# Disinfectant-misting robot

**Who needs it**
- A rental firm that sends robots to arenas and clinics. Units travel in vans, run nightly and are handled by untrained staff.
- The robot drives itself through empty rooms and mists them with disinfectant.

**Work**
- Carries 16 L of thin, water-based disinfectant and works 3 hours on one fill and one charge.
- Gives at least 2 L/h of fine mist in all directions, released at least 1.1 m above the floor. It should fill a circle 5 m across.
- Moves at 0.25 m/s or more while misting, and at 0.5 m/s or more across open floor.

**Size**
- At most 500 mm wide, 600 mm long, 1,500 mm high and 70 kg dry.
- Turns on the spot in an 800 mm corridor.

**Floors and safety**
- Indoor floors, often damp, with ramps up to 1:12.
- On touching something at misting speed on a damp, level floor, it stops within 60 mm.
- It does not drive down stairs.

**Handling**
- Filled from a can, with the filler below 650 mm. Spills stay off the electrics.
- With a flat battery, one person can roll it away without tools.
- The depot can change battery or drives without opening the wet side.

**Must fit**
- The firm's charging dock gives 29.4 V at 8 A. Its sprung tongue stands out 80 mm and lies between 104 and 174 mm above the floor. The poles are centred at 122 mm (minus) and 158 mm (plus).

**Making**
- 120 a year, in a sheet-metal and machining shop with some plastics work.
- No press tools for metal, and only one small injection mould.

## Design

## What the night's work asks for

At 2.5 L/h, a three-hour shift uses 7.5 L. The rest of the 16 L covers the liquid that stays in the misting bath and under the pump.

I estimate 55 kg dry. Robots gain weight in detail design, so I size drive and brakes for 61 kg dry and 77 kg full. On a 1:12 ramp that takes 755 N × 0.083 = 63 N, plus about 23 N of rolling drag.

## Making fog without fine jets

High-pressure jets are the obvious alternative. At 2 L/h through four jets and 70 bar, each bore would be 0.04 to 0.05 mm. Salts from disinfectant would soon block that.

I choose a bought six-disc ultrasonic atomizer of 130 W and 2.5 L/h. It has no fine bores, but it takes over half of the robot's 217 W.

The discs need a steady bath. A 120 L/h pump in the tank overfeeds a fog box, and the overflow pipe's rim holds the liquid 40 mm above the discs. The surplus runs back, so the whole tank cools the bath. A fan blows across the bath, and a 75 mm pipe carries the fog up to a splitter and four nozzles. Condensate drains back down the same way.

## Liquid low, outlets high

A tank above the fog box would feed it by gravity. On the shelf at 620 mm, though, its filler would stand near 900 mm, and 16 kg would ride high. So the tank lies at the bottom of the cabinet, 302 mm up, with the fog box above it and a light hollow mast on top.

The tank is 256 × 380 × 252 mm with 4 mm walls. Up to the level tongue in its neck it holds about 248 × 372 × 176 mm = 16 L. Its neck sits on a 45 degree slope behind the rear door, and the lip's top is at about 580 mm. A drip tray lies below and drains through a hose to the floor under the robot. All base electronics are beneath the cabinet's steel floor.

## Turning in a corridor, crossing a ramp's foot

With driven wheels at the rear, 180 mm behind centre, the bumper would sweep a circle of about 990 mm. With the wheels at mid-length it sweeps less than 670 mm. Four castors then carry the ends.

Rigid drive wheels would fail at the foot of a ramp, where the castors bridge a hollow. With contacts 160 mm ahead and 200 mm behind, a 1:12 knee leaves 160 × 200 / 360 × 0.083 = 7.4 mm under the tyres. Each wheel therefore hangs on a milled aluminium swing arm that can drop 13.7 mm.

The spring has a rate of 1.3 N/mm and is compressed by 50 mm, which gives 65 N. At 226 mm from the pivot, against 110 mm for the tyre, that makes 134 N. With the drive's own weight, each tyre carries about 175 N. The pivot is only 36 mm above the floor, so a newton of traction changes the tyre's load by 0.33 N.

## Torque, grip and stopping

- **Torque:** the motor gives 0.32 N·m × 30 × 0.68 = 6.5 N·m at each wheel. The full ramp needs 86 N × 0.075 m / 2 = 3.2 N·m.
- **Speed:** 100 rpm on a 150 mm wheel allows 0.79 m/s. The driver is set to 0.3 m/s for misting and 0.6 m/s on clear, level floor.
- **Grip:** at a friction of 0.3, the tyres pull 116 N forward and brake with 96 N.
- **Bearings:** the tyre runs 37 mm outboard of the arm's middle. An outer 6003 bearing would take 175 × 44 / 17 = 453 N, which is light for its size. But a hard jolt of 1,100 N down with 250 N sideways would take it to (1,100 × 44 + 250 × 75) / 17 = 3,950 N, past its static rating of about 3,250 N. The outer bearing is therefore a 6203, rated at about 4,750 N; being wider, it takes 3,950 × 17 / 16 = 4,200 N. The inner 6003 then takes 4,200 − 1,100 = 3,100 N, only 5 % below its rating. Kerbs and van ramps are to be tested, and both bearings checked for dents afterwards.
- **Stopping:** from 0.3 m/s on a damp floor the full robot needs 36 mm, plus 9 mm for a 30 ms delay. The bumper switches within 5 mm and gives 45 mm more.

A plunger on each side latches the spring brake's lever over, so the robot can be rolled by hand. That lever's switch keeps the stop loop open meanwhile.

## Shapes for 120 a year

- **Chassis, floor, shelf, skirts, panels and door** are laser-cut steel, folded except for the side panels: 5 mm for the chassis, 1.5 mm for the skirts, 1.2 mm for the panels. A design change needs no new tool.
- **The cabinet's frame** is welded from floor, shelf, uprights of 20 × 30 × 1.5 mm tube and 20 mm square top rails, so the panels carry little and come off singly.
- **Tank, fog box and mast** are rotationally moulded HDPE. The process makes closed hollow bodies in simple moulds, but its scatter is wide, so foam pads hold the tank and a thick gasket seals the box.
- **Deck and drip tray** are vacuum-formed, with draft on their walls.
- **Shafts, posts, spacers and the splitter** are turned from bar.
- **The nozzle** takes the one injection mould. Four alike go into each robot.

## Bought parts and wiring

Gearmotors with brakes, wheels, castors, battery, sensors, atomizer, pump and fan are bought. So are the door's hinges and latch. The battery's 70 round cells of 3.5 Ah weigh 70 × 50 g = 3.5 kg and fill about 1.6 L, so 35 Ah fit a case of 3.5 L and, with the protection board, 4.8 kg.

The stop button, both brake levers' switches and the bumper lie in one loop. When it opens, two relays drop, which cuts drives and mist and sets the brakes. The computer stays on. Four plugs in the cabinet's floor join base and cabinet, and the harness climbs the right side, away from the pipes. The motor leads hang in loops behind the motors to follow the swing arms' travel.

Two tinned copper strips, centred 122 and 158 mm up, meet the dock. They lie 60 mm behind the bumper's front, within the tongue's 80 mm.

## Building it and opening it

The chassis takes castors, battery, drives and electronics first. The frame follows on four posts, then tray, fog box, tank and pump. Deck, mast, duct and nozzles go on as one unit, and the covers come last.

Once the robot is on blocks and the skirts are off, each drive slides out sideways after four screws and its plugs. The battery slides out to the rear after the rear bracket and a bar are removed. Neither job touches the wet side. Bath and discs are cleaned through a 108 mm hand hole behind the front panel.

## Check against the brief

- **16 L:** not shown. Grooves and rounded corners take the 16.2 L drawn to about 16.0 L, and moulding scatter can take more, so the tongue must be set with 16 measured litres.
- **3 hours:** met on paper, to be tested. The shift needs 217 W × 3 h = 651 Wh. A pack of 24 V × 28 Ah = 672 Wh would leave 3 % when new, and fall short once it ages. The robot's pack therefore has 35 Ah, or 840 Wh: aged to 80 %, it still holds 672 Wh. That is again only 3 % to spare, so the robot's draw must be measured before release: above 672 / 3 = 224 W, this pack too falls short with age.
- **Mist, 2 L/h:** to be tested. The atomizer is rated at 2.5 L/h, but some fog condenses on its way to the nozzles. The discs' heat alone could warm 12 L by 130 × 10,800 / (12 × 4,190) = 28 K in a shift; whether the thermal cut-out allows that has to be worked out.
- **Outlet height:** met, about 1.27 m at the mouths' lower edge against 1.1 m.
- **5 m circle:** to be tested, also in the gaps between the four nozzles.
- **Speeds:** met, 0.3 and 0.6 m/s against 0.25 and 0.5 m/s.
- **Size:** met, 449 mm over the release knobs, 519 mm from bumper to charging socket, 1,328 mm high, within 500 × 600 × 1,500 mm.
- **Dry mass:** met at 55 kg estimated, and still at 61 kg, against 70 kg. To be weighed.
- **Turning:** met, under 670 mm in 800 mm.
- **1:12 ramp:** met at steady speed. Pulling away at 0.5 m/s² on a damp ramp needs 124 N against 116 N of grip, so uphill the driver starts at 0.2 m/s², which takes 86 + 77 × 0.2 = 101 N. That start is to be tested.
- **Stop within 60 mm:** missed, except at the bumper. There it is met on paper at 50 mm, which uses all of the bumper's give. A slicker floor would overrun it, so the misting speed must come down toward 0.25 m/s, where the stop takes 25 + 8 = 33 mm. To be tested. This holds only for things that the bumper meets, 73 to 103 mm above the floor; a table's edge is left to the camera, and whatever the rear corners swing toward in a turn to the sonars. A touch there misses the target, so switch edges in the same loop must cover front, rear corners and mast; their give has to be worked out.
- **Stairs:** the front sensors look 430 mm ahead of the castors, and a damp stop from 0.6 m/s takes about 165 mm. Backing at 0.1 m/s, it stops in about 7 mm; the rear sensors look 50 mm past the castors. Met on level floor, to be tested on site.
- **Filling:** met, about 580 mm against 650 mm. Spills are to be tested.
- **Rolling away by hand:** two knobs free the brakes without tools. The push that it takes to turn the gearboxes backwards is to be tested.
- **Depot changes:** met, as both lie below the cabinet's floor.
- **Dock:** heights, poles and current match, but only 1 mm lies between the bumper's top and the tongue. Scatter can use that up, so the bumper must sit lower; how far has to be worked out. To be tested.
- **120 a year, tooling limits:** tooling met, with one injection mould and no press tools for metal. The shop's hours for 120 a year have to be worked out.
- **Vans:** not shown. The robot has no lashing points yet; they have to be laid out.

Some weak spots remain. The bumper does not cover 0.6 m/s, where lidar and camera must see 1 m clear. On a damp 1:12 descent a stop from 0.3 m/s takes about 115 mm, also beyond the bumper. Downhill the driver therefore keeps to 0.15 m/s, mist off: 77 × 0.15² / (2 × 33) = 0.026 m, plus 5 mm for the delay. The 33 N are what 96 N of braking grip leave after the slope's 63 N, and shrink fast on a slicker floor, so this stop is to be tested on a damp ramp. The inertial sensor notices a slope only once the robot is on it, so the robot must slow down before the descent begins. From 0.6 m/s, at 0.5 m/s², that takes (0.6² − 0.15²) / (2 × 0.5) = 0.34 m, and the camera sees the floor from 0.5 m ahead. Whether it picks out the edge of a 1:12 ramp in time is to be tested too. The release knobs stand 14 mm out of the skirts, unprotected. Each needs a guard, for which the width limit leaves 25 mm a side. Empty, the robot tips over its castors at no more than about (540 N × 0.117 m + 175 N × 0.053 m) / 1.25 m = 58 N pushed sideways at the head, so staff must push on the cabinet. Untrained staff won't always do so: the castors must stand wider and the mast lower, though lower mouths may throw less far. How much has to be worked out and proved by a push test.

The switch edges, knob guards, lashing points, wider castors, lower bumper, lower mast and lower misting speed aren't in the model that follows. Next:

1. Lay out castors, mast, switch edges, bumper height, knob guards and lashing points; release waits for them.
2. Lower the misting speed, then test both ramp settings, and the slowing before a descent, on a damp ramp; release waits for the results.
3. Measure the draw; above 224 W, release waits for a larger pack.

design.py (build123d, millimetres) builds the pieces and their assembly, and ends with product, the parts list, where each made piece names the folder of its shop programs. Its other words: bodies: what moves as one, the first standing still; joins: how the copies of a body hold; joints: a tree, each at 0 in the pose drawn; stops: copies that meet at the end of a range; couples: gears, screws, belts and cables; followers: pushed along until they touch; rolls: how it runs on the floor; springs: their two ends; cables: drawn only; order: each copy with the way it comes from, and how far; show: about six seconds of the product at work; along: threaded on before the wire is fixed; carries: the load of its use; yearly: how many are made in a year; spec: the ratings, loads, sizes and flows of such a product; drives: what moves each axis; tools: tool points with their payload. Part 1 of 5:

FILE: design.py
"""Disinfectant-misting robot. It drives along +y; the filling door is at the rear (-y)."""

import math
from functools import cache

from build123d import *


# Body outline, on the inner face of panels and skirts
BODY_W, BODY_D, CORNER = 418, 438, 44
SIDE_X, END_Y = BODY_W / 2, BODY_D / 2
PANEL_T, SKIRT_T, SKIN_BEND = 1.2, 1.5, 1.5
SEAM = 1
WASHER_D, WASHER_T, WASHER_SQUEEZED = 20, 3, 2.4  # rubber sealing washers
SKIRT_Z, FLOOR_Z, CABINET_TOP = 52, 260, 884
SKIRT_H, PANEL_Z, PANEL_H = FLOOR_Z - SEAM / 2 - SKIRT_Z, FLOOR_Z + SEAM / 2, CABINET_TOP - FLOOR_Z - SEAM
CLEAR, COVER_HOLE = {3: 3.4, 4: 4.5, 5: 5.5, 6: 6.6}, 5.2
CLINCH_HOLE, RIVET_HOLE = {3: 4.2, 4: 5.4, 5: 6.4, 6: 8.7}, {4: 6, 5: 7}  # for self-clinching nuts and rivet nuts
PITCH = {3: 0.5, 4: 0.7, 5: 0.8, 6: 1, 12: 1.5, 16: 1.5, 20: 1.5, 30: 1.5}  # the last four are the fine threads of glands and fittings
TAP_DEPTH = {5: 14, 6: 16}
STUD_FLANGE, STUD_HOLE = (5.5, 0.8), 6  # ISO 13918 PT M4
WELD_NUT_PILOT, WELD_NUT_HOLE = (14.8, 1.4), 15  # DIN 929 M12

# Chassis
CHASSIS_Z, CHASSIS_T = 69, 5
CHASSIS_TOP = CHASSIS_Z + CHASSIS_T
FLOOR_T = 3
FLANGE_H, CHASSIS_FLANGE, FLOOR_FLANGE = 30, (140, 164), (86, 126)  # each drive slides out sideways between the flanges
SKIRT_SEAM_Y = sum(FLOOR_FLANGE) / 2
CHASSIS_SCREWS = [(s * sum(CHASSIS_FLANGE) / 2, CHASSIS_Z + 22) for s in (-1, 1)]
FLOOR_SCREWS = [(y, FLOOR_Z - 22) for y in (-SKIRT_SEAM_Y, SKIRT_SEAM_Y - 10, SKIRT_SEAM_Y + 10)]
POST_D, POST_L = 20, FLOOR_Z - FLOOR_T - CHASSIS_TOP
POST_X, POST_Y = 172, 150
SILL_W, SILL_H = 290, 14  # the floor plate's rear edge is turned up behind the door's sill

# Castors
CASTOR_X, CASTOR_Y = 117, 180
CASTOR_D, CASTOR_W, CASTOR_TRAIL = 50, 32, 20
CASTOR_HOLES = (64, 40)

# Wheel drives and suspension
TRACK, WHEEL_D, WHEEL_W = 340, 150, 36
AXLE_Z = WHEEL_D / 2
RATIO, MOTOR_NM, MOTOR_RPM, GEAR_EFFICIENCY = 30, 0.32, 3000, 0.68
ARM_X, ARM_T = 133, 30
ARM_L, PIVOT_Z = 110, 36  # the pivot hangs under the chassis, so that a newton of traction changes the tyre's load by only 0.33 N
ARM_BUMP, ARM_DROOP = 5, 7  # the tyres keep the floor in the hollow at the foot of an 8 degree ramp
ARM_HUB_R, ARM_BOSS_R, ARM_NECK, ARM_FILLET = 36, 12, 18, 10
TAIL_R, TAIL_T, TAIL_END, STRUT_TILT = 226, 14, 14, 28  # from pivot to spring seat; the strut leans along the seat's path
PIVOT_D, BUSH_D, BUSH_L, BUSH_FLANGE = 12, 14, 12, 1
BEARING_D, BEARING_BORE, BEARING_W = 35, 17, 10  # 6003
WHEEL_BEARING_D, WHEEL_BEARING_W = 40, 12  # 6203, on the wheel's side
ARM_SHOULDER, PILOT_D = 3, 30
CIRCLIP_GROOVE, CIRCLIP_T, HUB_FLOAT = (16.2, 1.1), 1, 1  # DIN 471; the gearbox's hollow output floats on its key
SPACER_L = ARM_T - ARM_SHOULDER - BEARING_W - WHEEL_BEARING_W
GEAR_PCD, GEAR_W, GEAR_BOX, GEAR_BORE = 56, 46, 70, 14
CAP_T, COLLAR_D, COLLAR_L = 3, 22, 6
HUB_L = 26
KEY, KEYWAY, KEY_L, KEY_SEAT = 5, 4.97, 18, 3  # DIN 6885 A, in a P9 keyway
END_WASHER = 2
MOTOR_D, MOTOR_FOOT, MOTOR_L, BRAKE_L, ENCODER_L = 57, 45, 75, 27, 16
CLEVIS_T, CLEVIS_L, CLEVIS_GAP, CLEVIS_HOLES = 4, 40, ARM_T + 2 * BUSH_FLANGE + 0.8, 20
CLEVIS_W = CLEVIS_GAP + 2 * CLEVIS_T
DOWEL_D, DOWEL_L, DOWEL_PITCH, DOWEL_PRESS = 4, 20, 32, 3.98  # ISO 2338; each clevis slides in against two, which set the wheel's toe
CLIP_GROOVE, CLIP_T = 9, 1.1  # DIN 6799
SPRING_D, SPRING_WIRE, SPRING_COILS, SPRING_FREE, SPRING_L = 25, 2.2, 15, 126, 76
BUFFER_D, BUFFER_L, SPRING_CAP_T = 18, 10, 5
TAIL_BUMP, TAIL_DROOP = (round(TAIL_R * math.sin(math.radians(a))) for a in (ARM_BUMP, ARM_DROOP))
ROD_D, ROD_HOLE, ROD_DROP = 8, 14, TAIL_T + TAIL_DROOP + BUFFER_L
ROD_L = ROD_DROP + SPRING_L
ROD_FOOT_W, ROD_FOOT_T, ROD_FOOT_TOE, ROD_FOOT_HEEL, ROD_FOOT_SCREW_Y = 28, 5, -50, 12, (-58, -73)
LEVER_PIVOT, LEVER_REACH, LEVER_DROP, LEVER_T = 7, 36, 50, 2  # each brake's hand release
LEVER_HELD, LEVER_SWING = 7, 12  # the disc is free from 4 degrees on

# Battery and base electrics
BATTERY = (100, 220, 160)
BRACKET_T = 2
TRAY_H, TRAY_STUD_GRID, TRAY_WALL_W, TRAY_WALL_H = 25, (60, 180), 60, 177
BAR_W, BAR_FOOT, BAR_TONGUE, BAR_SLOT_H, BAR_SCREW_AT = 40, 19, 10, 5, (11, 12)
BATTERY_PAD, BATTERY_PAD_SQUEEZED, BATTERY_PAD_INSET = (36, 24, 10), 7, 24
BATTERY_Z = CHASSIS_TOP + BRACKET_T
BATTERY_TOP = BATTERY_Z + BATTERY[2]
TERMINALS = {"plus": (1, 85, 181), "minus": (1, 85, 205), "switch": (-1, -96, 205), "charge": (-1, 85, 219)}  # side, y, z
WALL_W, REAR_WALL_Y, REAR_WALL_H = 286, -140, 160
FRONT_WALL_Y, FRONT_WALL_H, LIDAR_SHELF = 144, 126, 70
LANE_X, LANE_W, LANE_Z = 152, 12, (176, 224)  # the cables' way over each wheel
TRIM_L, TRIM_W, TRIM_CROWN, TRIM_GRIP = 240, 5, 2.5, 6  # on the rear bracket's top edge, under the motors' leads
SOLE_W, SOLE_L, SOLE_SCREW_X, SOLE_EDGE, WALL_LIFT = 140, 28, 55, 10, 12
REAR_SOLE_L = 54  # its screws lie clear of computer and driver
SOLE_SCREW_Y = SOLE_L - SOLE_EDGE
COMPUTER, COMPUTER_AT = (110, 90, 36), (70, 180)
DRIVER, DRIVER_AT = (110, 80, 32), (-70, 180)
CONVERTER, CONVERTER_AT = (56, 44, 22), (-98, 156)
FUSE, FUSE_AT = (44, 20, 24), (-98, 108)
EAR, EAR_T = 5, 2
POWER_BOARD, POWER_BOARD_AT, POWER_POST = (170, 90), (45, 140), (-4, -29)
MIST_BOARD = (120, 80)
POWER_PORTS = {"battery": (-64, 30), "drive": (62, 33), "mist": (62, 15), "socket": (-77, 5), "dock": (-77, -11), "charge": (-76, -26), "converter": (-40, -6),
               "right sonar": (-68, -38), "ranger": (-54, -38), "left sonar": (-40, -38), "cliff 4": (-28, -38), "cliff 2": (-18.5, -38), "cliff 3": (-9, -38), "cliff 1": (0.5, -38),
               "computer": (14, -38), "cabinet": (35, -38), "right brake": (54, -38), "left brake": (66, -38), "bumper": (79, -28), "enable": (79, -14)}
MIST_PORTS = {"power": (-45, -18), "atomizer": (-45, 18), "stop": (-28, -32), "base": (-10, -33), "speaker": (8, -33), "gauge": (20, -33), "pump": (-7, 33), "fan": (6, 33),
              "float": (19, 33), "lamp": (32, 33), "sonar 1": (50, -21), "sonar 2": (50, -7), "sonar 3": (50, 7), "sonar 4": (50, 21)}
BOARD_T, BOARD_EDGE, STANDOFF_L, STANDOFF_D = 1.6, 5, 8, 4.2
LIDAR_Y, LIDAR_D, LIDAR_HOLES, LIDAR_SLOT_Z, LIDAR_SLOT_H = 182, 54, 48, 230, 20
LIDAR_SLOT_W, WINDOW_T, WINDOW_LAP = BODY_W - 2 * CORNER - 20, 2, 7
CLIFF_D, CLIFF_H, CLIFF_THREAD, CLIFF_FLAT, CLIFF_L, CLIFF_TILT = 18, 14, 12, 5.3, 14, 45
CLIFF_Z, CLIFF_TURN = 232, 45  # the front pair, in the skirt's corners, sees the floor 430 ahead of the castors and outside the wheels' tracks
REAR_CLIFF_AT, REAR_CLIFF_SPLAY = (168, -192), 25  # the rear pair looks out under the skirt, 50 behind the castors and outside the tracks
CONTACT_Z, CONTACT_PITCH, CONTACT = 140, 36, (100, 18, 3)  # the dock's sprung tongue reaches them over the bumper
BLOCK, BLOCK_WINDOW, BLOCK_SCREW_X, CONTACT_SCREW_X = (140, 76, 8), (112, 62), 63, 38
BLOCK_BOSS, CONTACT_SEAT = 4.5, 3
TERMINAL_D, TERMINAL_L, TERMINAL_HOLE = 8, 12, 9
LUG_T, LUG_REACH, LUG_L, CONICAL_WASHER_T, WIDE_WASHER_T = 0.8, 9, 12, 0.6, 0.8
BUMPER_H, BUMPER_T, BUMPER_WING, BUMPER_CORNER = 30, 65, 46, 36
BUMPER_Z, BUMPER_SCREW_X, BUMPER_LEAD_X = 88, 140, -100

# Fittings of the base
FITTING_Z = 146
SOCKET_X, SOCKET_D, SOCKET_FLANGE, SOCKET_HOLES = -129, 22, 35, 36
BUTTON_X, BUTTON_D = -84, 19
RANGER_PITCH, RANGER_D, RANGER_STUDS = 20, 16, 50
RELEASE_AT, RELEASE_D, RELEASE_H, RELEASE_THREAD, RELEASE_TRAVEL = (-14, 168), 30, 14, 12, 7
SIDE_SONAR_Z = 125

# Frame
TUBE, TUBE_WALL, TUBE_Y = (20, 30), 1.5, 150
TUBE_X = SIDE_X - TUBE[0] / 2
TOP_T = 4
TOP_Z = CABINET_TOP - TOP_T
TUBE_L = TOP_Z - FLOOR_Z
RAIL_L, RAIL_SCREW_Y = 2 * TUBE_Y - TUBE[1], 100
PANEL_SCREW_Z, PANEL_SCREW_Y = (300, 570, 840), 7.5
SHELF_Z, SHELF_T, SHELF_D, SHELF_LIP = 620, 2, 320, 20
SHELF_RIM_X, SHELF_RIM_H = SIDE_X - 4, 14
SHELF_SLOT, SHELF_DRAINS = (70, 8), [(10, -97, 0), (-90, -97, 0), (-5, 112, 0), (108, -45, 90), (108, 45, 90)]  # x, y, angle; all over the drip tray
PLUG_X, PLUG_TYPES = 184, {"power": (15, 22, 48), "signal": (-30, 16, 44), "antenna": (-70, 12, 26), "usb": (-105, 22, 40)}  # y, thread, height with its plug
HARNESS_AT, HARNESS_HOLE = (160, -100), 40
ANTENNA_AT, ANTENNA_D, ANTENNA_H, ANTENNA_THREAD = (160, 85), 46, 15, 12  # outside the steel, under the plastic deck
REGULATOR, REGULATOR_AT = (120, 44, 32), (20, -125)

# Door and rear panel
DOOR_W, DOOR_H, DOOR_Z, DOOR_GAP, DOOR_DEPTH, DOOR_OPEN = 264, 382, 467, 2, 13, 110
SKIN_Y = -END_Y - PANEL_T
SILL_SCREWS = [(-120, FLOOR_Z + 7), (120, FLOOR_Z + 7)]
HINGE_X, HINGE_Y, HINGE_Z = -146, -END_Y + 4, (DOOR_Z - 130, DOOR_Z + 130)
DOUBLER_T, DOUBLER_LEG = 2, 30
HINGE_STUDS = {"panel": ((-4, -22), (-4, 22)), "door": ((32, 0), (46, 0))}
LATCH_X, LATCH_Z, LATCH_W, LATCH_H = 100, 462, 26, 80
SPINDLE_Z, SPINDLE_SQUARE = LATCH_Z + 22, 8
SEAL_T, SEAL_SQUEEZED, SEAL_W = 6, 4, 10
STOP_L, STOP_T, STOP_X = 360, 2, (122, 140, 160)
STOP_Y = SKIN_Y + DOOR_DEPTH + SEAL_SQUEEZED
CAM_T, CAM_L = 4, 31
SIDE_LOCK_AT, SIDE_LOCK_D, SIDE_LOCK_H, SIDE_LOCK_THREAD = (112, 412), 24, 6, 19  # in the left panel
GRILLE_Z, GRILLE_RINGS, GRILLE_SPOKES, GRILLE_WEB = 824, ((8, 15), (20, 27), (33, 38)), 8, 3.5
SPEAKER_STUDS = 68
SONAR_Z, SONAR_D, SONAR_THREAD = 741, 21, 18
SONAR_HOLE = SONAR_THREAD + 0.5
CAMERA_Z, CAMERA, CAMERA_STUDS, CAMERA_TILT = 700, (90, 26, 25), 108, 25  # it sees the floor from 0.5 m ahead
VENT_Z, VENT, VENT_GRID, VENT_FILTER = 815, (50, 5), (56, 11, 3, 8), (184, 104, 6)

# Deck
DECK_W, DECK_D, DECK_CORNER, DECK_H, DECK_T, DECK_DRAFT = 424, 444, 45, 31, 3, 3
PLINTH_W, PLINTH_H, PLINTH_DRAFT = 228, 29, 8
DECK_TOP = CABINET_TOP + DECK_H
PLINTH_TOP = DECK_TOP + PLINTH_H
MAST_GASKET_T, MAST_GAP = 3, 2
MAST_Z = PLINTH_TOP + MAST_GAP
CONTROL_X, CONTROL_Y, CONTROL_HOLE = 161, -82, 22.5
LAMP_D, LAMP_H, STOP_D, STOP_H = 46, 29, 30, 23

# Mast: foot, column and head; heights from the plinth
MAST_T = 3
FOOT_BASE, FOOT_TOP, FOOT_H = 224, 182, 18
COLUMN_W, COLUMN_CORNER, COLUMN_EDGE = 172, 42, 8
FLARE_R, FLARE_ANGLE, NECK_H = 60, 44, 260
HEAD_D, HEAD_UNDER_D, BAND_H, CROWN_D, CROWN_H = 268, 214, (281, 365), 160, 376
HATCH_D, LID_D, LID_TOP_D, LID_H, LID_SPIGOT = 124, 156, 110, 6, 8
LID_LAND_D, LID_LAND_T, LID_PCD = 130, 3, 142
NOZZLE_H, NOZZLE_MOUTH_D, NOZZLE_MOUTH_AT, NOZZLE_TILT, NOZZLE_TAPER, MOUTH_TILT, NOZZLE_T = 323, 48, (165, 18), 23, 16, 35, 2.2
NOZZLE_Z, GATE_LAND = MAST_Z + NOZZLE_H, 37.6
SPIGOT_D, SPIGOT_SEAT, SPIGOT_END_R, SPIGOT_HOLE = 35, 27, 22, 38
LOCK_R, LOCK_HOLE = 23, 7  # a screw through the splitter's roof stands in a hole of each nozzle
SPIGOT_SEAL_D, SPIGOT_SEAL_L = 42, 12
SPLITTER_R, SPLITTER_TOP, SPLITTER_DROP, SPLITTER_SOCKET, SPLITTER_BORE, SPLITTER_ROOF = 50, -4, 84, 20, 60, 14
MAST_GRID, MAST_SPACER_D = 164, 16
MAST_SPACER_L = PLINTH_TOP - DECK_T - CABINET_TOP
LID_SPACER_D, LID_SPACER_L = 12, CROWN_H - LID_SPIGOT - NOZZLE_H - SPLITTER_TOP
DUCT_D, DUCT_WALL, DUCT_HOLE = 75, 2.5, 80  # 75 mm PVC pipe

# Tank and fog box
TANK, TANK_Y, TANK_T, TANK_R, TANK_SLOPE = (256, 380, 252), 5, 4, 16, 85  # 16 litres to the mark in the neck; the bath's 2.5 fit between mark and lip
NECK_D, NECK_L, NECK_FLANGE, NECK_BORE, FILLER_D, NECK_PITCH, CAP_DEPTH = 89, 50, 100, 80, 86, 4, 16
STRAP_Y, STRAP_W, STRAP_T, STRAP_BEND, STRAP_FOOT, STRAP_SCREW_X, GROOVE = (-60, 110), 25, 2, 3, 24, 145, 4
PAD, PAD_SQUEEZED = (100, 24, 10), 7  # foam under the straps takes up the moulding's scatter
STRAP_POST_H, STRAP_POST_SPIGOT, BEARER_T = 36, 10, 6
DRIP, DRIP_Y, DRIP_T, DRIP_DRAFT = (330, 418, 13), -5, 2.5, 5
DRIP_Z = FLOOR_Z + DRIP_T
SPILL_AT, SPILL_THREAD, SPILL_HOSE, SPILL_END_Z = (-80, 105), 16, (14, 10), 60  # the tray drains to the floor under the robot
TANK_Z = FLOOR_Z + STRAP_POST_H + BEARER_T
TANK_TOP = TANK_Z + TANK[2]
PIPE_AT, PIPE_D, PIPE_WALL, PIPE_HOLE, PIPE_HEAD_D = (-80, 25), 50, 2, 60, 60
GROMMET_FLANGE = 3
GAUGE_AT, GAUGE_THREAD, DRAIN_AT, DRAIN_THREAD = (70, 25), 30, (-70, -150), 16
BOSS_H, BOSS_WALL = 12, 4
BOX, BOX_X, BOX_T, BOX_R, BOX_RIM = (260, 180, 180), -40, 4, 10, 20
PORT_AT, PORT_BORE, PORT_HOLE, PORT_D, PORT_FLANGE, PORT_L = (-5, 712), 108, 114, 120, 136, 22  # hand hole behind the front panel
FOG_LID_T, FOG_LID, LID_GASKET_T, LID_GAP = 8, (270, 212), 8, 5.5
FOG_LID_Z = SHELF_Z + BOX[2] + LID_GAP
FOG_LID_TOP = FOG_LID_Z + FOG_LID_T
LID_POST_D, LID_POST_L, LID_POST_GRID = 10, FOG_LID_Z - SHELF_Z, (220, BOX[1] + 12)
BOX_STOP_D, BOX_STOP_L, BOX_PLAY = 7.1, 16, 1
ATOMIZER, ATOMIZER_X, ATOMIZER_SCREWS, ATOMIZER_LIFT, BATH = (70, 130, 32), 14, 92, 2, 40
BATH_BOSS_D, BATH_BOSS_H, BATH_BOSS_TAP = 18, 15, 12
ATOMIZER_Z = SHELF_Z + BOX_T + ATOMIZER_LIFT
WEIR_Z = round(ATOMIZER_Z + ATOMIZER[2] + BATH)
PIPE_SEAT_Z = SHELF_Z + BOX_T + GROMMET_FLANGE
PIPE_SPIGOT_L, WEEP_D, WEEP_Z = 92, 2.5, PIPE_SEAT_Z + 3
PUMP_D, PUMP_H, FEED_D, FEED_WALL, FEED_BEND, FEED_SPOUT = 36, 90, 10, 1, 20, 22
PUMP_Z = TANK_Z + TANK_T
FEED_Z, SLEEVE_L = PUMP_Z + PUMP_H, 30
FEED_L = WEIR_Z + 20 - FEED_Z
FAN_X, FAN, FAN_H, FAN_HOLES, FILTER_T = -105, 80, 38, 71.5, 4  # 80 mm fan frame
BAFFLE_X, BAFFLE, BAFFLE_TAB, BAFFLE_TAB_Y = -56, (130, 70), 16, 50
FLOAT_AT, GLAND_AT, GLAND_THREAD, GLAND_H = (-110, -55), ((-110, 58), (41, 58)), 20, 22
FLOAT_Z = WEIR_Z - 12  # the float's middle at rest: it switches with 30 over the discs or more, and before the bath overflows
SPIDER_T, SPIDER_Z = 6, WEIR_Z - 50
DUCT_L, DUCT_SEAT = 406, 85
DUCT_Z = NOZZLE_Z - SPLITTER_DROP + SPLITTER_SOCKET - DUCT_L
MIST_WALL_X, MIST_WALL_H, MIST_BOARD_Z = 120, 120, SHELF_Z + 70

LOW = (Align.CENTER, Align.CENTER, Align.MIN)
HIGH = (Align.CENTER, Align.CENTER, Align.MAX)
SIDES = (-1, 1)


def grid(dx, dy, x=0, y=0):
    """Four points on a rectangle about (x, y)."""
    return [(x + i * dx / 2, y + j * dy / 2) for j in SIDES for i in SIDES]


def circle_of(pcd, count=4, start=45):
    turns = [math.radians(start + k * 360 / count) for k in range(count)]
    return [(pcd / 2 * math.cos(a), pcd / 2 * math.sin(a)) for a in turns]


def facing(origin, normal):
    """A plane on an upright wall: local y is up and local z is the normal."""
    return Plane(origin, x_dir=Vector(0, 0, 1).cross(Vector(normal)), z_dir=normal)


def octagon(w, d, corner, radius=0):
    """A rectangle with chamfered corners."""
    with BuildSketch() as outline:
        Rectangle(w, d)
        chamfer(outline.vertices(), corner)
        if radius:
            fillet(outline.vertices(), radius)
    return outline.sketch


def folded(path, t, r=None):
    """The section of a folded sheet: path runs along one face, with the metal on its left; r is the inside radius."""
    r = r or t
    near = [Vector(p) for p in path]
    ways = [(b - a).normalized() for a, b in zip(near, near[1:])]
    left = [Vector(-w.Y, w.X) for w in ways]
    mitres = [left[0], *((a + b) / (1 + a.dot(b)) for a, b in zip(left, left[1:])), left[-1]]
    far = [p + m * t for p, m in zip(near, mitres)]
    with BuildSketch() as section:
        Polygon(*near, *far[::-1], align=None)
        for k in range(1, len(near) - 1):
            outside, inside = (near[k], far[k]) if ways[k - 1].cross(ways[k]).Z > 0 else (far[k], near[k])
            fillet(section.vertices().sort_by_distance(outside)[0], r + t)
            fillet(section.vertices().sort_by_distance(inside)[0], r)
    return section.sketch


def profile(points, radii=None):
    """A half section of (radius, height) points, to be revolved about z; radii rounds the corners that it names by index."""
    with BuildSketch(Plane.XZ) as section:
        Polygon(*points, align=None)
        for k, r in (radii or {}).items():
            fillet(section.vertices().sort_by_distance(Vector(points[k]))[0], r)
    return section.sketch


def holes(plane, points, d, depth):
    """Cuts holes into the piece that is being built, from the plane against its normal."""
    with Locations(plane), Locations(*points):
        Cylinder(d / 2, depth, align=HIGH, mode=Mode.SUBTRACT)


def tap_depths(d, depth):
    """Core diameter and drilled depth of a blind tapped hole."""
    return d - PITCH[d], depth + 3 * PITCH[d]


def tapped(plane, points, d, depth):
    """Cuts blind tapped holes, each with its core hole and drill point."""
    core, drilled = tap_depths(d, depth)
    holes(plane, points, d, depth)
    holes(plane, points, core, drilled)
    with Locations(plane.offset(-drilled)), Locations(*points):
        Cone(0, core / 2, 0.3 * core, align=HIGH, mode=Mode.SUBTRACT)


def disc(d, z0, z1, mode=Mode.ADD):
    """Adds a cylinder on the z axis to the piece that is being built."""
    with Locations((0, 0, z0)):
        Cylinder(d / 2, z1 - z0, align=LOW, mode=mode)


def block(w, d, z0, z1, at=(0, 0), mode=Mode.ADD):
    with Locations((*at, z0)):
        Box(w, d, z1 - z0, align=LOW, mode=mode)


def wrap(sign, seam_y):
    """The inner face of a cover round the rear (-1) or the front (1), from seam to seam."""
    half = [(SIDE_X, seam_y), (SIDE_X, sign * (END_Y - CORNER)), (SIDE_X - CORNER, sign * END_Y)]
    return [(-sign * x, y) for x, y in half] + [(sign * x, y) for x, y in half[::-1]]


def side_holes(points, d, reach=SIDE_X + SKIRT_T, depth=CHASSIS_T + SKIRT_T):
    """Cuts holes at (y, z) through both sides of the piece that is being built."""
    for s in SIDES:
        holes(facing((s * reach, 0, 0), (s, 0, 0)), [(s * y, z) for y, z in points], d, depth)


def corner_plane(sx, sy, z, t=PANEL_T):
    """The middle of a chamfer's outer face."""
    normal = Vector(sx, sy, 0).normalized()
    return facing(Vector(sx * (SIDE_X - CORNER / 2), sy * (END_Y - CORNER / 2), z) + normal * t, normal)


# A cliff sensor's beam leans from its plane's normal toward its x
REAR_CLIFFS = [Plane((s * REAR_CLIFF_AT[0], REAR_CLIFF_AT[1], CHASSIS_Z), x_dir=Vector(0, -1).rotate(Axis.Z, s * REAR_CLIFF_SPLAY), z_dir=(0, 0, -1)) for s in SIDES]
FRONT_CLIFFS = [Plane(corner_plane(s, 1, CLIFF_Z, SKIRT_T).location * Rot(0, 0, s * CLIFF_TURN - 90)) for s in SIDES]


def cliff_holes(planes, z, depth):
    """Cuts the holes whose flats aim the cliff sensors into a piece that stands at height z."""
    with BuildSketch(mode=Mode.PRIVATE) as hole:
        Circle(CLIFF_THREAD / 2 + 0.2)
        split(bisect_by=Plane.YZ.offset(-CLIFF_FLAT - 0.1))
    for plane in planes:
        extrude(Pos(0, 0, -z) * (plane * hole.sketch), depth, dir=-plane.z_dir, mode=Mode.SUBTRACT)


# Skirts and panels

def skirt_screws(sign):
    """The side screws of the rear (-1) or the front (1) skirt."""
    return [(y, z - SKIRT_Z) for y, z in CHASSIS_SCREWS + FLOOR_SCREWS if sign * (y - SKIRT_SEAM_Y) > 0]


def make_rear_skirt():
    face = facing((0, -END_Y - SKIRT_T, FITTING_Z - SKIRT_Z), (0, -1, 0))
    with BuildPart() as skirt:
        extrude(folded(wrap(-1, SKIRT_SEAM_Y - SEAM / 2), SKIRT_T, SKIN_BEND), SKIRT_H)
        holes(face, [(SOCKET_X, 0)], SOCKET_D + 0.5, SKIRT_T)
        holes(face, [(SOCKET_X + s * SOCKET_HOLES / 2, 0) for s in SIDES], CLEAR[3], SKIRT_T)
        holes(face, [(BUTTON_X, 0)], BUTTON_D + 0.3, SKIRT_T)
        holes(face, [(s * RANGER_PITCH / 2, 0) for s in SIDES], RANGER_D + 0.5, SKIRT_T)
        side_holes([(RELEASE_AT[0], RELEASE_AT[1] - SKIRT_Z)], WELD_NUT_HOLE)
        side_holes([(0, SIDE_SONAR_Z - SKIRT_Z)], SONAR_HOLE)
        side_holes(skirt_screws(-1), COVER_HOLE)
    return skirt.part


def make_front_skirt():
    face = facing((0, END_Y + SKIRT_T, -SKIRT_Z), (0, 1, 0))
    with BuildPart() as skirt:
        extrude(folded(wrap(1, SKIRT_SEAM_Y + SEAM / 2), SKIRT_T, SKIN_BEND), SKIRT_H)
        with BuildSketch(face):
            with Locations((0, LIDAR_SLOT_Z)):
                SlotOverall(LIDAR_SLOT_W, LIDAR_SLOT_H)
            with Locations((0, CONTACT_Z)):
                RectangleRounded(BLOCK_WINDOW[0] + 1, BLOCK_WINDOW[1] + 1, 5)
        extrude(amount=-SKIRT_T, mode=Mode.SUBTRACT)
        holes(face, [(s * BLOCK_SCREW_X, CONTACT_Z) for s in SIDES], CLEAR[4], SKIRT_T)
        holes(face, [(s * BUMPER_SCREW_X, BUMPER_Z) for s in SIDES], CLEAR[4], SKIRT_T)
        holes(face, [(-BUMPER_LEAD_X, BUMPER_Z)], 8, SKIRT_T)
        cliff_holes(FRONT_CLIFFS, SKIRT_Z, SKIRT_T)
        side_holes(skirt_screws(1), COVER_HOLE)
    return skirt.part


def make_lidar_window():
    """Infrared-clear acrylic behind the slot keeps mist and fingers out of the base."""
    with BuildPart() as window:
        with BuildSketch():
            RectangleRounded(LIDAR_SLOT_W + 2 * WINDOW_LAP, LIDAR_SLOT_H + 2 * WINDOW_LAP, WINDOW_LAP)
        extrude(amount=WINDOW_T)
    return window.part


def end_panel(sign):
    """The folded blank of the rear or front panel, with its side screws and corner sonars."""
    with BuildPart() as panel:
        extrude(folded(wrap(sign, sign * (TUBE_Y + SEAM / 2)), PANEL_T, SKIN_BEND), PANEL_H)
        side_holes([(sign * (TUBE_Y + PANEL_SCREW_Y), z - PANEL_Z) for z in PANEL_SCREW_Z], COVER_HOLE)
        for s in SIDES:
            holes(corner_plane(s, sign, SONAR_Z - PANEL_Z), [(0, 0)], SONAR_HOLE, PANEL_T)
    return panel.part


def grille():
    with BuildSketch() as slots:
        for inner, outer in GRILLE_RINGS[::-1]:
            Circle(outer)
            Circle(inner, mode=Mode.SUBTRACT)
        for k in range(GRILLE_SPOKES // 2):
            Rectangle(2 * GRILLE_RINGS[-1][1] + 2, GRILLE_WEB, rotation=k * 360 / GRILLE_SPOKES, mode=Mode.SUBTRACT)
    return slots.sketch


def hinge_studs(leaf):
    return [(HINGE_X + x, z + dz) for z in HINGE_Z for x, dz in HINGE_STUDS[leaf]]


SPEAKER_POINTS = grid(SPEAKER_STUDS, SPEAKER_STUDS, 0, GRILLE_Z)


def make_rear_panel():
    face = facing((0, SKIN_Y, -PANEL_Z), (0, -1, 0))
    with BuildPart() as panel:
        add(end_panel(-1))
        with BuildSketch(face):
            with Locations((0, DOOR_Z)):
                RectangleRounded(DOOR_W + 2 * DOOR_GAP, DOOR_H + 2 * DOOR_GAP, 2)
            with Locations((0, GRILLE_Z)):
                add(grille())
        extrude(amount=-PANEL_T, mode=Mode.SUBTRACT)
        holes(face, SILL_SCREWS, CLEAR[3], PANEL_T)
    return panel.part


def make_front_panel():
    face = facing((0, -SKIN_Y, -PANEL_Z), (0, 1, 0))
    with BuildPart() as panel:
        add(end_panel(1))
        with BuildSketch(face):
            with Locations((0, VENT_Z)), GridLocations(*VENT_GRID):
                SlotOverall(*VENT)
            with Locations((0, CAMERA_Z)):
                SlotOverall(CAMERA[0] - 8, CAMERA[1] - 6)
        extrude(amount=-PANEL_T, mode=Mode.SUBTRACT)
    return panel.part


def make_side_panel():
    with BuildPart() as panel:
        with BuildSketch():
            Rectangle(2 * TUBE_Y - SEAM, PANEL_H, align=(Align.CENTER, Align.MIN))
            with Locations(*[(s * (TUBE_Y - PANEL_SCREW_Y), z - PANEL_Z) for s in SIDES for z in PANEL_SCREW_Z]):
                Circle(COVER_HOLE / 2, mode=Mode.SUBTRACT)
        extrude(amount=PANEL_T)
    return panel.part


def make_lock_panel():
    """The left side panel, which carries a key lock."""
    with BuildPart() as panel:
        add(make_side_panel())
        holes(Plane.XY.offset(PANEL_T), [(-SIDE_LOCK_AT[0], SIDE_LOCK_AT[1] - PANEL_Z)], SIDE_LOCK_THREAD + 0.3, PANEL_T)
    return panel.part


def make_door():
    """A shallow pan; its outer face lies on z = 0 and looks up."""
    open_corner = 2 * (PANEL_T + SKIN_BEND) + 0.6
    with BuildPart() as door:
        for plane, across, along in ((Plane.XZ, DOOR_W, DOOR_H), (Plane.YZ, DOOR_H, DOOR_W)):
            pan = [(across / 2, -DOOR_DEPTH), (across / 2, 0), (-across / 2, 0), (-across / 2, -DOOR_DEPTH)]
            extrude(plane * folded(pan, PANEL_T, SKIN_BEND), (along - open_corner) / 2, both=True)
        with BuildSketch():
            with Locations((LATCH_X, LATCH_Z - DOOR_Z)):
                SlotOverall(LATCH_H - 6, LATCH_W - 6, rotation=90)
        extrude(amount=-PANEL_T, mode=Mode.SUBTRACT)
    return door.part


# Deck

@cache
def deck_body(inset=0, below=0):
    """The deck as a solid, inset by a wall and running on below its rim."""
    grow = below * math.tan(math.radians(DECK_DRAFT)) - inset
    plinth = PLINTH_W - 2 * inset + 2 * inset * math.tan(math.radians(PLINTH_DRAFT))
    with BuildPart() as body:
        rim = octagon(DECK_W + 2 * grow, DECK_D + 2 * grow, DECK_CORNER + grow * (2 - math.sqrt(2)), 14 + grow)
        extrude(Plane.XY.offset(-below) * rim, DECK_H - inset + below, taper=DECK_DRAFT)
        fillet(body.edges().group_by(Axis.Z)[-1], 7 - inset)
        with BuildSketch(Plane.XY.offset(DECK_H - inset)):
            RectangleRounded(plinth, plinth, 14 - inset)
        extrude(amount=PLINTH_H, taper=PLINTH_DRAFT)
        fillet(body.edges().group_by(Axis.Z)[-1], 6 - inset)
        flat = body.faces().filter_by(Plane.XY).sort_by(Axis.Z)[1]
        fillet(flat.inner_wires()[0].edges(), 3 + inset)
    return body.part


CONTROLS, MAST_SCREWS = [(s * CONTROL_X, CONTROL_Y) for s in SIDES], grid(MAST_GRID, MAST_GRID)


def make_deck():
    top = Plane.XY.offset(DECK_H + PLINTH_H)
    with BuildPart() as deck:
        add(deck_body())
        add(deck_body(DECK_T, 1), mode=Mode.SUBTRACT)
        holes(top, [(0, 0)], DUCT_HOLE, DECK_T)
        holes(top, MAST_SCREWS, CLEAR[6], DECK_T)
        holes(Plane.XY.offset(DECK_H), CONTROLS, CONTROL_HOLE, DECK_T)
    return deck.part


# Mast

def column_section(angle, inset):
    """The column's section where its flats have flared out by that angle; the octagon turns into a circle on the way."""
    a, end = math.radians(angle), math.radians(FLARE_ANGLE)
    out, full = FLARE_R * (1 - math.cos(a)), FLARE_R * (1 - math.cos(end))
    share, shrink = out / full, inset * math.cos(a)
    flats = COLUMN_W / 2 + out - shrink
    diagonal = (COLUMN_W - COLUMN_CORNER) / math.sqrt(2) * (1 - share) + (COLUMN_W / 2 + full) * share - shrink
    edge = COLUMN_EDGE + (COLUMN_W / 2 - COLUMN_EDGE) * min(share, 1.1) - shrink
    height = NECK_H - FLARE_R * math.sin(end) + (FLARE_R + inset) * math.sin(a)
    return Plane.XY.offset(height) * octagon(2 * flats, 2 * flats, 2 * flats - diagonal * math.sqrt(2), edge)


@cache
def head_body(inset=0):
    outline = [(0, NECK_H), (HEAD_UNDER_D / 2, NECK_H), (HEAD_D / 2, BAND_H[0]), (HEAD_D / 2, BAND_H[1]), (CROWN_D / 2, CROWN_H), (0, CROWN_H)]
    near = [Vector(p) for p in outline]
    left = [Vector(a.Y - b.Y, b.X - a.X).normalized() for a, b in zip(near, near[1:])]
    mitres = [left[0], *((a + b) / (1 + a.dot(b)) for a, b in zip(left, left[1:])), left[-1]]
    with BuildPart() as head:
        revolve(profile([p + m * inset for p, m in zip(near, mitres)], {1: 6 - inset, 2: 10 - inset, 3: 6 - inset}), Axis.Z)
    return head.part


@cache
def mast_body(inset=0):
    """Foot, column and head as one solid, inset by a wall."""
    slope = math.atan2((FOOT_BASE - FOOT_TOP) / 2, FOOT_H)
    base = FOOT_BASE - 2 * inset * (math.tan(slope) + 1 / math.cos(slope))
    last = FLARE_ANGLE + inset
    sections = [column_section(last * k / 6, inset) for k in range(7)]
    with BuildPart() as body:
        with BuildSketch(Plane.XY.offset(inset)):
            Rectangle(base, base)
        extrude(amount=FOOT_H - 2 * inset, taper=math.degrees(slope))
        fillet(body.edges(), 5 - inset)
        extrude(sections[0], FOOT_H - inset - sections[0].center().Z)
        ledge = body.faces().filter_by(Plane.XY).sort_by(Axis.Z)[1]
        fillet(ledge.inner_wires()[0].edges(), 2.5 + inset)
        loft(sections)
        add(head_body(inset))
    return body.part


def nozzle_plane(k):
    """Square to nozzle k, where its axis passes the head's band."""
    return Plane(Rot(0, 0, 90 * k) * Pos(HEAD_D / 2, 0, NOZZLE_H + nozzle_axis_z(HEAD_D / 2)) * Rot(0, 90 - NOZZLE_TILT, 0))


LID_SCREWS, LOCK_SCREWS = circle_of(LID_PCD), circle_of(2 * LOCK_R, start=0)


def make_mast():
    with BuildPart() as mast:
        add(mast_body())
        add(mast_body(MAST_T), mode=Mode.SUBTRACT)
        holes(Plane.XY.offset(CROWN_H), [(0, 0)], HATCH_D, 2 * MAST_T)
        holes(Plane.XY.offset(CROWN_H), LID_SCREWS, RIVET_HOLE[4], 2 * MAST_T)
        holes(Plane.XY.offset(MAST_T), [(0, 0)], DUCT_HOLE, MAST_T)
        holes(Plane.XY.offset(MAST_T), MAST_SCREWS, RIVET_HOLE[5], MAST_T)
        for k in range(4):
            holes(nozzle_plane(k).offset(12), [(0, 0)], SPIGOT_HOLE, 28)  # under the nozzles
    return mast.part


LID_OUTLINE = [(0, -LID_SPIGOT), (HATCH_D / 2 - 1.5, -LID_SPIGOT), (HATCH_D / 2 - 0.5, 1 - LID_SPIGOT), (HATCH_D / 2 - 0.5, 0), (LID_D / 2, 0),
               (LID_D / 2, LID_LAND_T), (LID_LAND_D / 2, LID_LAND_T), (LID_TOP_D / 2, LID_H), (0, LID_H)]
LID_COUNTERBORE = (10, 5.5)


def make_head_lid():
    with BuildPart() as lid:
        revolve(profile(LID_OUTLINE), Axis.Z)
        holes(Plane.XY.offset(LID_H), [(0, 0)], CLEAR[5], LID_H + LID_SPIGOT)
        holes(Plane.XY.offset(LID_H), [(0, 0)], *LID_COUNTERBORE)
        holes(Plane.XY.offset(LID_LAND_T), LID_SCREWS, CLEAR[4], LID_LAND_T)
    return lid.part


NOZZLE_AT = Pos(NOZZLE_MOUTH_AT[0], 0, NOZZLE_MOUTH_AT[1]) * Rot(0, 90 - NOZZLE_TILT, 0)
NOZZLE_SLOPE = math.tan(math.radians(NOZZLE_TILT))
SPIGOT_L = round((NOZZLE_MOUTH_AT[0] - SPIGOT_END_R) / math.cos(math.radians(NOZZLE_TILT)))


def nozzle_axis_z(radius):
    """The height of a nozzle's axis above the middle of the band."""
    return NOZZLE_MOUTH_AT[1] - (NOZZLE_MOUTH_AT[0] - radius) * NOZZLE_SLOPE


LOCK_Z = (LOCK_R + SPIGOT_D / 2 * math.sin(math.radians(NOZZLE_TILT)) - NOZZLE_MOUTH_AT[0]) / math.cos(math.radians(NOZZLE_TILT))
LOCK = Plane((-SPIGOT_D / 2 - 1, 0, round(LOCK_Z, 1) - 0.5), z_dir=(-1, 0, 0))  # on the upper side of a nozzle's tube


def head_band():
    """The head's drum as a nozzle sees it."""
    return NOZZLE_AT.inverse() * Solid.make_cylinder(HEAD_D / 2, 400, Plane.XY.offset(-200))


def nozzle_cone(inset=0):
    taper, over, under = math.tan(math.radians(NOZZLE_TAPER)), 10, 70
    radius = NOZZLE_MOUTH_D / 2 - inset / math.cos(math.radians(NOZZLE_TAPER))
    with BuildPart() as cone:
        revolve(profile([(0, -under), (radius + under * taper, -under), (radius - over * taper, over), (0, over)]), Axis.Z)
        split(bisect_by=Plane.XY.rotated((0, NOZZLE_TILT - MOUTH_TILT, 0)).offset(-inset), keep=Keep.BOTTOM)
    return cone.part


def nozzle_tube(bore):
    """The tube from the mouth to the splitter, or its bore; its chamfered end pushes into a rubber sleeve."""
    draft, seat = math.tan(math.radians(0.55)), SPIGOT_SEAT - SPIGOT_L
    r = SPIGOT_D / 2 + 0.04
    wall = [(r - NOZZLE_T, -SPIGOT_L), (r - NOZZLE_T + (SPIGOT_L + 10) * draft, 10)] if bore else [(r - 0.6, -SPIGOT_L), (r - (SPIGOT_SEAT - 1) * draft, 1 - SPIGOT_L), (r + (10 - seat) * draft, 10)]
    with BuildPart() as tube:
        revolve(profile([(0, -SPIGOT_L), *wall, (0, 10)]), Axis.Z)
    return tube.part


def make_nozzle():
    """Its mouth is at the origin and its tube runs down z; the skirt is trimmed to the head's band."""
    with BuildPart() as nozzle:
        add(nozzle_cone())
        add(nozzle_cone(NOZZLE_T), mode=Mode.SUBTRACT)
        add(head_band(), mode=Mode.SUBTRACT)
        split(bisect_by=Plane.YZ.offset(GATE_LAND), keep=Keep.BOTTOM)  # a small flat for the gate
        add(split(nozzle_tube(False), Plane.XY.rotated((0, NOZZLE_TILT - MOUTH_TILT, 0)).offset(-1), Keep.BOTTOM, mode=Mode.PRIVATE))
        add(nozzle_tube(True), mode=Mode.SUBTRACT)
        holes(LOCK, [(0, 0)], LOCK_HOLE, 3 * NOZZLE_T)
    return nozzle.part


def splitter_radius(z):
    """The splitter's cone stands square to the nozzles."""
    return SPLITTER_R - (z - nozzle_axis_z(SPLITTER_R)) * NOZZLE_SLOPE


def splitter_port(k):
    """A plane on the cone, where nozzle k enters."""
    return Plane(Rot(0, 0, 90 * k) * Pos(SPLITTER_R, 0, nozzle_axis_z(SPLITTER_R)) * Rot(0, 90 - NOZZLE_TILT, 0))


SPLITTER_WAIST, SPLITTER_NECK_D, SPLITTER_PORT_DEPTH, SPLITTER_SEAT = (-52, -62), 90, 37, SPIGOT_SEAL_L + 4


def make_splitter():
    widest, mouth, roof = splitter_radius(SPLITTER_WAIST[0]), -SPLITTER_DROP, SPLITTER_TOP - SPLITTER_ROOF
    socket = DUCT_D / 2 + 0.1
    outline = [(0, SPLITTER_TOP), (0, roof), (SPLITTER_BORE / 2, roof), (SPLITTER_BORE / 2, mouth + SPLITTER_SOCKET), (socket, mouth + SPLITTER_SOCKET),
               (socket, mouth + 1), (socket + 1, mouth), (SPLITTER_NECK_D / 2, mouth), (SPLITTER_NECK_D / 2, SPLITTER_WAIST[1]), (widest, SPLITTER_WAIST[1]),
               (widest, SPLITTER_WAIST[0]), (splitter_radius(SPLITTER_TOP), SPLITTER_TOP)]
    with BuildPart() as splitter:
        revolve(profile(outline), Axis.Z)
        for k in range(4):
            holes(splitter_port(k).offset(1), [(0, 0)], SPIGOT_D + 1, SPLITTER_PORT_DEPTH + 1)
            holes(splitter_port(k).offset(1), [(0, 0)], SPIGOT_SEAL_D, SPLITTER_SEAT + 1)
            with Locations(splitter_port(k).offset(-SPLITTER_SEAT)):
                Cone(0, SPIGOT_SEAL_D / 2, 0.3 * SPIGOT_SEAL_D, align=HIGH, mode=Mode.SUBTRACT)
        holes(Plane.XY.offset(SPLITTER_TOP), [(0, 0)], 5, SPLITTER_ROOF)
        holes(Plane.XY.offset(SPLITTER_TOP), LOCK_SCREWS, 4, SPLITTER_ROOF + 2)
    return splitter.part


def make_mast_gasket():
    """A frame of closed-cell foam that keeps drips out of the cabinet; the flanges of the mast's rivet nuts set its squeeze."""
    with BuildPart() as gasket:
        with BuildSketch():
            RectangleRounded(FOOT_BASE - 22, FOOT_BASE - 22, 12)
            RectangleRounded(FOOT_BASE - 42, FOOT_BASE - 42, 4, mode=Mode.SUBTRACT)
        extrude(amount=MAST_GASKET_T)
    return gasket.part


# Round bar and pipe

def pillar(d, length, thread):
    """A round bar, tapped at both ends."""
    with BuildPart() as bar:
        disc(d, 0, length)
        chamfer(bar.edges().filter_by(GeomType.CIRCLE), 0.5)
        for end in (Plane.XY.offset(length), Plane.XY.rotated((180, 0, 0))):
            tapped(end, [(0, 0)], thread, TAP_DEPTH[thread])
    return bar.part


def sleeve(d, bore, length, edge=0):
    with BuildPart() as tube:
        disc(d, 0, length)
        if edge:
            chamfer(tube.edges().filter_by(GeomType.CIRCLE).sort_by(Axis.Z)[-1], edge)
        disc(bore, 0, length, Mode.SUBTRACT)
    return tube.part


def make_base_post():
    return pillar(POST_D, POST_L, 6)


def make_spring_rod():
    return pillar(ROD_D, ROD_L, 5)


def make_lid_post():
    return pillar(LID_POST_D, LID_POST_L, 5)


def make_mast_spacer():
    return sleeve(MAST_SPACER_D, CLEAR[6], MAST_SPACER_L, LEAD_IN)


STRAP_POST_SHOULDER = DRIP_T + WASHER_SQUEEZED


def make_strap_post():
    """Its spigot stands on the floor plate, so that the screw can't crush tray or washer; its top is above the tray's rim."""
    with BuildPart() as post:
        disc(STRAP_POST_SPIGOT, 0, STRAP_POST_SHOULDER)
        chamfer(post.edges().sort_by(Axis.Z)[0], LEAD_IN)
        disc(WASHER_D, STRAP_POST_SHOULDER, STRAP_POST_H)
        disc(CLEAR[5], 0, STRAP_POST_H, Mode.SUBTRACT)
    return post.part


def make_lid_spacer():
    return sleeve(LID_SPACER_D, CLEAR[5], LID_SPACER_L, LEAD_IN)


def make_fog_duct():
    return sleeve(DUCT_D, DUCT_D - 2 * DUCT_WALL, DUCT_L)


WEEP, PIPE_HEAD_L = facing((PIPE_HEAD_D / 2, 0, WEEP_Z - PIPE_SEAT_Z), (1, 0, 0)), WEIR_Z - PIPE_SEAT_Z
PIPE_LEAD_IN = (1, 4)


def make_overflow_pipe():
    """Its shoulder stands on the fog box's grommet, and its rim sets the depth of the bath, which runs back through the weep hole once the pump stops."""
    bore, r, tip = PIPE_D / 2 - PIPE_WALL, PIPE_D / 2, -PIPE_SPIGOT_L
    outline = [(bore, tip), (r - PIPE_LEAD_IN[0], tip), (r, tip + PIPE_LEAD_IN[1]), (r, 0), (PIPE_HEAD_D / 2, 0), (PIPE_HEAD_D / 2, PIPE_HEAD_L),
               (bore + 1, PIPE_HEAD_L), (bore, PIPE_HEAD_L - 1)]
    with BuildPart() as pipe:
        revolve(profile(outline), Axis.Z)
        holes(WEEP, [(0, 0)], WEEP_D, PIPE_HEAD_D / 2 - bore + 1)
    return pipe.part


def make_feed_tube():
    with BuildPart() as tube:
        with BuildLine(Plane.XZ):
            FilletPolyline((0, 0), (0, FEED_L), (FEED_BEND + FEED_SPOUT, FEED_L), radius=FEED_BEND)
        with BuildSketch():
            Circle(FEED_D / 2)
            Circle(FEED_D / 2 - FEED_WALL, mode=Mode.SUBTRACT)
        sweep()
    return tube.part

# Chassis and frame

def flanged_plate(t, way, span):
    """A plate of the body's outline with one face on z = 0, and four side flanges up (1) or down (-1); span is a front flange's, along y."""
    root, length, pitch = SIDE_X - 2 * t, span[1] - span[0], sum(span)
    with BuildPart() as plate:
        with BuildSketch():
            add(octagon(BODY_W - 1, BODY_D - 1, CORNER, 3))
            with Locations(*grid(BODY_W, pitch)):
                Rectangle(4 * t, length + 2 * t, mode=Mode.SUBTRACT)
                with GridLocations(0, length + t, 1, 2):
                    SlotOverall(6 * t, t, mode=Mode.SUBTRACT)
        extrude(amount=way * t)
        for s in SIDES:
            path = [(s * (root - 1), 0), (s * SIDE_X, 0), (s * SIDE_X, way * FLANGE_H)]
            for end in SIDES:
                extrude(Plane.XZ.offset(end * pitch / 2) * folded(path[::s * way], t), length / 2, both=True)
    return plate.part


POSTS = grid(2 * POST_X, 2 * POST_Y)
CASTORS = grid(2 * CASTOR_X, 2 * CASTOR_Y)
CASTOR_SCREWS = [p for at in CASTORS for p in grid(*CASTOR_HOLES, *at)]
CLEVIS_SCREWS = [(s * ARM_X, ARM_L + k * CLEVIS_HOLES / 2) for s in SIDES for k in SIDES]
DOWELS = grid(2 * ARM_X - CLEVIS_W - DOWEL_D, DOWEL_PITCH, 0, ARM_L)
ROD_FOOT_SCREWS = [(s * ARM_X, y) for s in SIDES for y in ROD_FOOT_SCREW_Y]
BAY_Y, BAY_H = BATTERY[1] / 2 + BATTERY_PAD_SQUEEZED, BATTERY_TOP + BATTERY_PAD_SQUEEZED - CHASSIS_TOP  # the room for the battery and its pads
TRAY_STUDS, BAR_SCREWS = grid(*TRAY_STUD_GRID), [(s * BAR_SCREW_AT[0], -BAY_Y - BAR_SCREW_AT[1]) for s in SIDES]
SOLE_SCREWS = [(s * SOLE_SCREW_X, y) for y in (REAR_WALL_Y - REAR_SOLE_L + SOLE_EDGE, FRONT_WALL_Y + SOLE_SCREW_Y) for s in SIDES]
STRAP_SCREWS = [(s * STRAP_SCREW_X, y) for y in STRAP_Y for s in SIDES]
PLUGS = {name: (PLUG_X, y) for name, (y, _, _) in PLUG_TYPES.items()}
RAIL_SCREWS = grid(2 * TUBE_X, 2 * RAIL_SCREW_Y)
LID_POSTS = grid(*LID_POST_GRID, BOX_X)
ATOMIZER_POINTS = [(ATOMIZER_X + s * ATOMIZER_SCREWS / 2, 0) for s in SIDES]
BOX_STOPS = [(BOX_X + s * (BOX[0] / 2 + BOX_PLAY + BOX_STOP_D / 2), 0) for s in SIDES]
MIST_SOLE_SCREWS = [(MIST_WALL_X + SOLE_SCREW_Y, s * SOLE_SCREW_X) for s in SIDES]


def make_chassis_plate():
    top = Plane.XY.offset(CHASSIS_T)
    with BuildPart() as plate:
        add(flanged_plate(CHASSIS_T, 1, CHASSIS_FLANGE))
        with BuildSketch() as wells:
            for s in SIDES:
                with Locations((s * SIDE_X, 0)):
                    Rectangle(BODY_W - TRACK + WHEEL_W + 8, WHEEL_D + 14)
                with Locations((s * (ARM_X - GEAR_W / 2), 0)):
                    Rectangle(ARM_T + GEAR_W + 28, GEAR_BOX + 22)
            fillet(wells.vertices(), 5)
        extrude(amount=CHASSIS_T, mode=Mode.SUBTRACT)
        holes(top, POSTS + CLEVIS_SCREWS, CLEAR[6], CHASSIS_T)
        holes(top, ROD_FOOT_SCREWS + TRAY_STUDS, CLEAR[5], CHASSIS_T)
        holes(top, CASTOR_SCREWS, 5, CHASSIS_T)
        holes(top, SOLE_SCREWS + BAR_SCREWS, 4, CHASSIS_T)
        holes(top, DOWELS, DOWEL_PRESS, CHASSIS_T)
        cliff_holes(REAR_CLIFFS, CHASSIS_Z, CHASSIS_T)
        holes(top, [SPILL_AT], SPILL_HOSE[0] + 2, CHASSIS_T)
        side_holes([(y, z - CHASSIS_Z) for y, z in CHASSIS_SCREWS], 4)
    return plate.part


def make_floor_plate():
    with BuildPart() as plate:
        add(flanged_plate(FLOOR_T, -1, FLOOR_FLANGE))
        with BuildSketch():
            with Locations((0, -END_Y)):
                Rectangle(SILL_W + 2 * FLOOR_T, 4 * FLOOR_T)
                with GridLocations(SILL_W + FLOOR_T, 0, 2, 1):
                    SlotOverall(6 * FLOOR_T, FLOOR_T, rotation=90)
        extrude(amount=-FLOOR_T, mode=Mode.SUBTRACT)
        extrude(Plane.YZ * folded([(-END_Y, SILL_H), (-END_Y, -FLOOR_T), (2 * FLOOR_T + 1 - END_Y, -FLOOR_T)], FLOOR_T), SILL_W / 2, both=True)
        holes(facing((0, -END_Y, -FLOOR_Z), (0, -1, 0)), SILL_SCREWS, 3, FLOOR_T)
        holes(Plane.XY, POSTS, CLEAR[6], FLOOR_T)
        holes(Plane.XY, STRAP_SCREWS, CLINCH_HOLE[5], FLOOR_T)
        holes(Plane.XY, [SPILL_AT], SPILL_THREAD + 0.5, FLOOR_T)
        for y, d, _ in PLUG_TYPES.values():
            holes(Plane.XY, [(PLUG_X, y)], d + 0.5, FLOOR_T)
        side_holes([(y, z - FLOOR_Z) for y, z in FLOOR_SCREWS], CLINCH_HOLE[4])
    return plate.part


TUBE_R = 3
UPRIGHT_HOLES = [(s * PANEL_SCREW_Y, z - FLOOR_Z) for z in PANEL_SCREW_Z for s in SIDES]


def box_tube(w, d):
    with BuildSketch() as section:
        RectangleRounded(w, d, TUBE_R)
        RectangleRounded(w - 2 * TUBE_WALL, d - 2 * TUBE_WALL, TUBE_R - TUBE_WALL, mode=Mode.SUBTRACT)
    return section.sketch


def make_upright():
    with BuildPart() as tube:
        extrude(box_tube(*TUBE), TUBE_L)
        holes(Plane.YZ.offset(TUBE[0] / 2), UPRIGHT_HOLES, RIVET_HOLE[4], TUBE_WALL)
    return tube.part


RAIL_HOLES, KEY_HOLE = [(0, s * RAIL_SCREW_Y) for s in SIDES], 9


def make_top_rail():
    """The screws of the top plate go in from below, through the large holes."""
    with BuildPart() as tube:
        extrude(Plane.XZ * box_tube(TUBE[0], TUBE[0]), RAIL_L / 2, both=True)
        holes(Plane.XY.offset(TUBE[0] / 2), RAIL_HOLES, COVER_HOLE, TUBE_WALL)
        holes(Plane.XY.offset(TUBE_WALL - TUBE[0] / 2), RAIL_HOLES, KEY_HOLE, TUBE_WALL)
    return tube.part


def make_shelf():
    """Its rims run from upright to upright and keep spills off the connectors below; its slots lead them past the electrics to the drip tray."""
    path = [(SHELF_D / 2, -SHELF_LIP), (SHELF_D / 2, 0), (-SHELF_D / 2, 0), (-SHELF_D / 2, -SHELF_LIP)]
    with BuildPart() as shelf:
        extrude(Plane.YZ * folded(path, SHELF_T), SIDE_X - TUBE[0], both=True)
        for s in SIDES:
            rim = [(s * (SIDE_X - TUBE[0] - 1), -SHELF_T), (s * SHELF_RIM_X, -SHELF_T), (s * SHELF_RIM_X, SHELF_RIM_H)]
            extrude(Plane.XZ * folded(rim[::s], SHELF_T), (RAIL_L - SEAM) / 2, both=True)
        with BuildSketch():
            for x, y, angle in SHELF_DRAINS:
                with Locations((x, y)):
                    SlotOverall(*SHELF_SLOT, rotation=angle)
        extrude(amount=-SHELF_T, mode=Mode.SUBTRACT)
        holes(Plane.XY, [PIPE_AT], PIPE_HOLE + 8, SHELF_T)
        holes(Plane.XY, [HARNESS_AT], HARNESS_HOLE, SHELF_T)
        holes(Plane.XY, LID_POSTS, CLEAR[5], SHELF_T)
        holes(Plane.XY, BOX_STOPS, BOX_STOP_D, SHELF_T)
        holes(Plane.XY, MIST_SOLE_SCREWS, CLINCH_HOLE[4], SHELF_T)
        holes(Plane.XY, REGULATOR_SCREWS, CLINCH_HOLE[3], SHELF_T)
    return shelf.part


def make_top_plate():
    top = Plane.XY.offset(TOP_T)
    with BuildPart() as plate:
        extrude(octagon(BODY_W - 1, BODY_D - 1, CORNER, 3), TOP_T)
        with BuildSketch():
            with GridLocations(0, 290, 1, 2):
                RectangleRounded(250, 90, 15)
        extrude(amount=TOP_T, mode=Mode.SUBTRACT)
        holes(top, [(0, 0)], DUCT_HOLE, TOP_T)
        holes(top, CONTROLS, 40, TOP_T)
        holes(top, [ANTENNA_AT], ANTENNA_THREAD + 0.5, TOP_T)
        holes(top, MAST_SCREWS, CLEAR[5], TOP_T)
        holes(top, RAIL_SCREWS, CLINCH_HOLE[4], TOP_T)
    return plate.part


# Along the axle, z = 0 is the arm's middle and +z is outboard.
# Suspension and wheel shaft

BEARING_Z = (ARM_SHOULDER - ARM_T / 2, ARM_T / 2 - WHEEL_BEARING_W)
GEAR_Z = -ARM_T / 2 - GEAR_W
HUB_Z = ARM_T / 2 + COLLAR_L
SHAFT_Z = (GEAR_Z + 1, HUB_Z + HUB_L - 1)
KEYS = ((GEAR_BORE, GEAR_Z + GEAR_W / 2), (BEARING_BORE, HUB_Z + HUB_L / 2))
SEAT_D, SLIP, LEAD_IN = BEARING_BORE + 0.01, 0.02, 0.5  # k5 seats; sliding fits in the hubs; the outer rings lie in H7 bores between shoulder and cap
PIVOT, TAIL_WAY = Vector(ARM_L, PIVOT_Z - AXLE_Z), Vector(-1, 0).rotate(Axis.Z, -STRUT_TILT)
SPRING_SEAT, STRUT_WAY = PIVOT + TAIL_WAY * TAIL_R, TAIL_WAY.rotate(Axis.Z, -90)
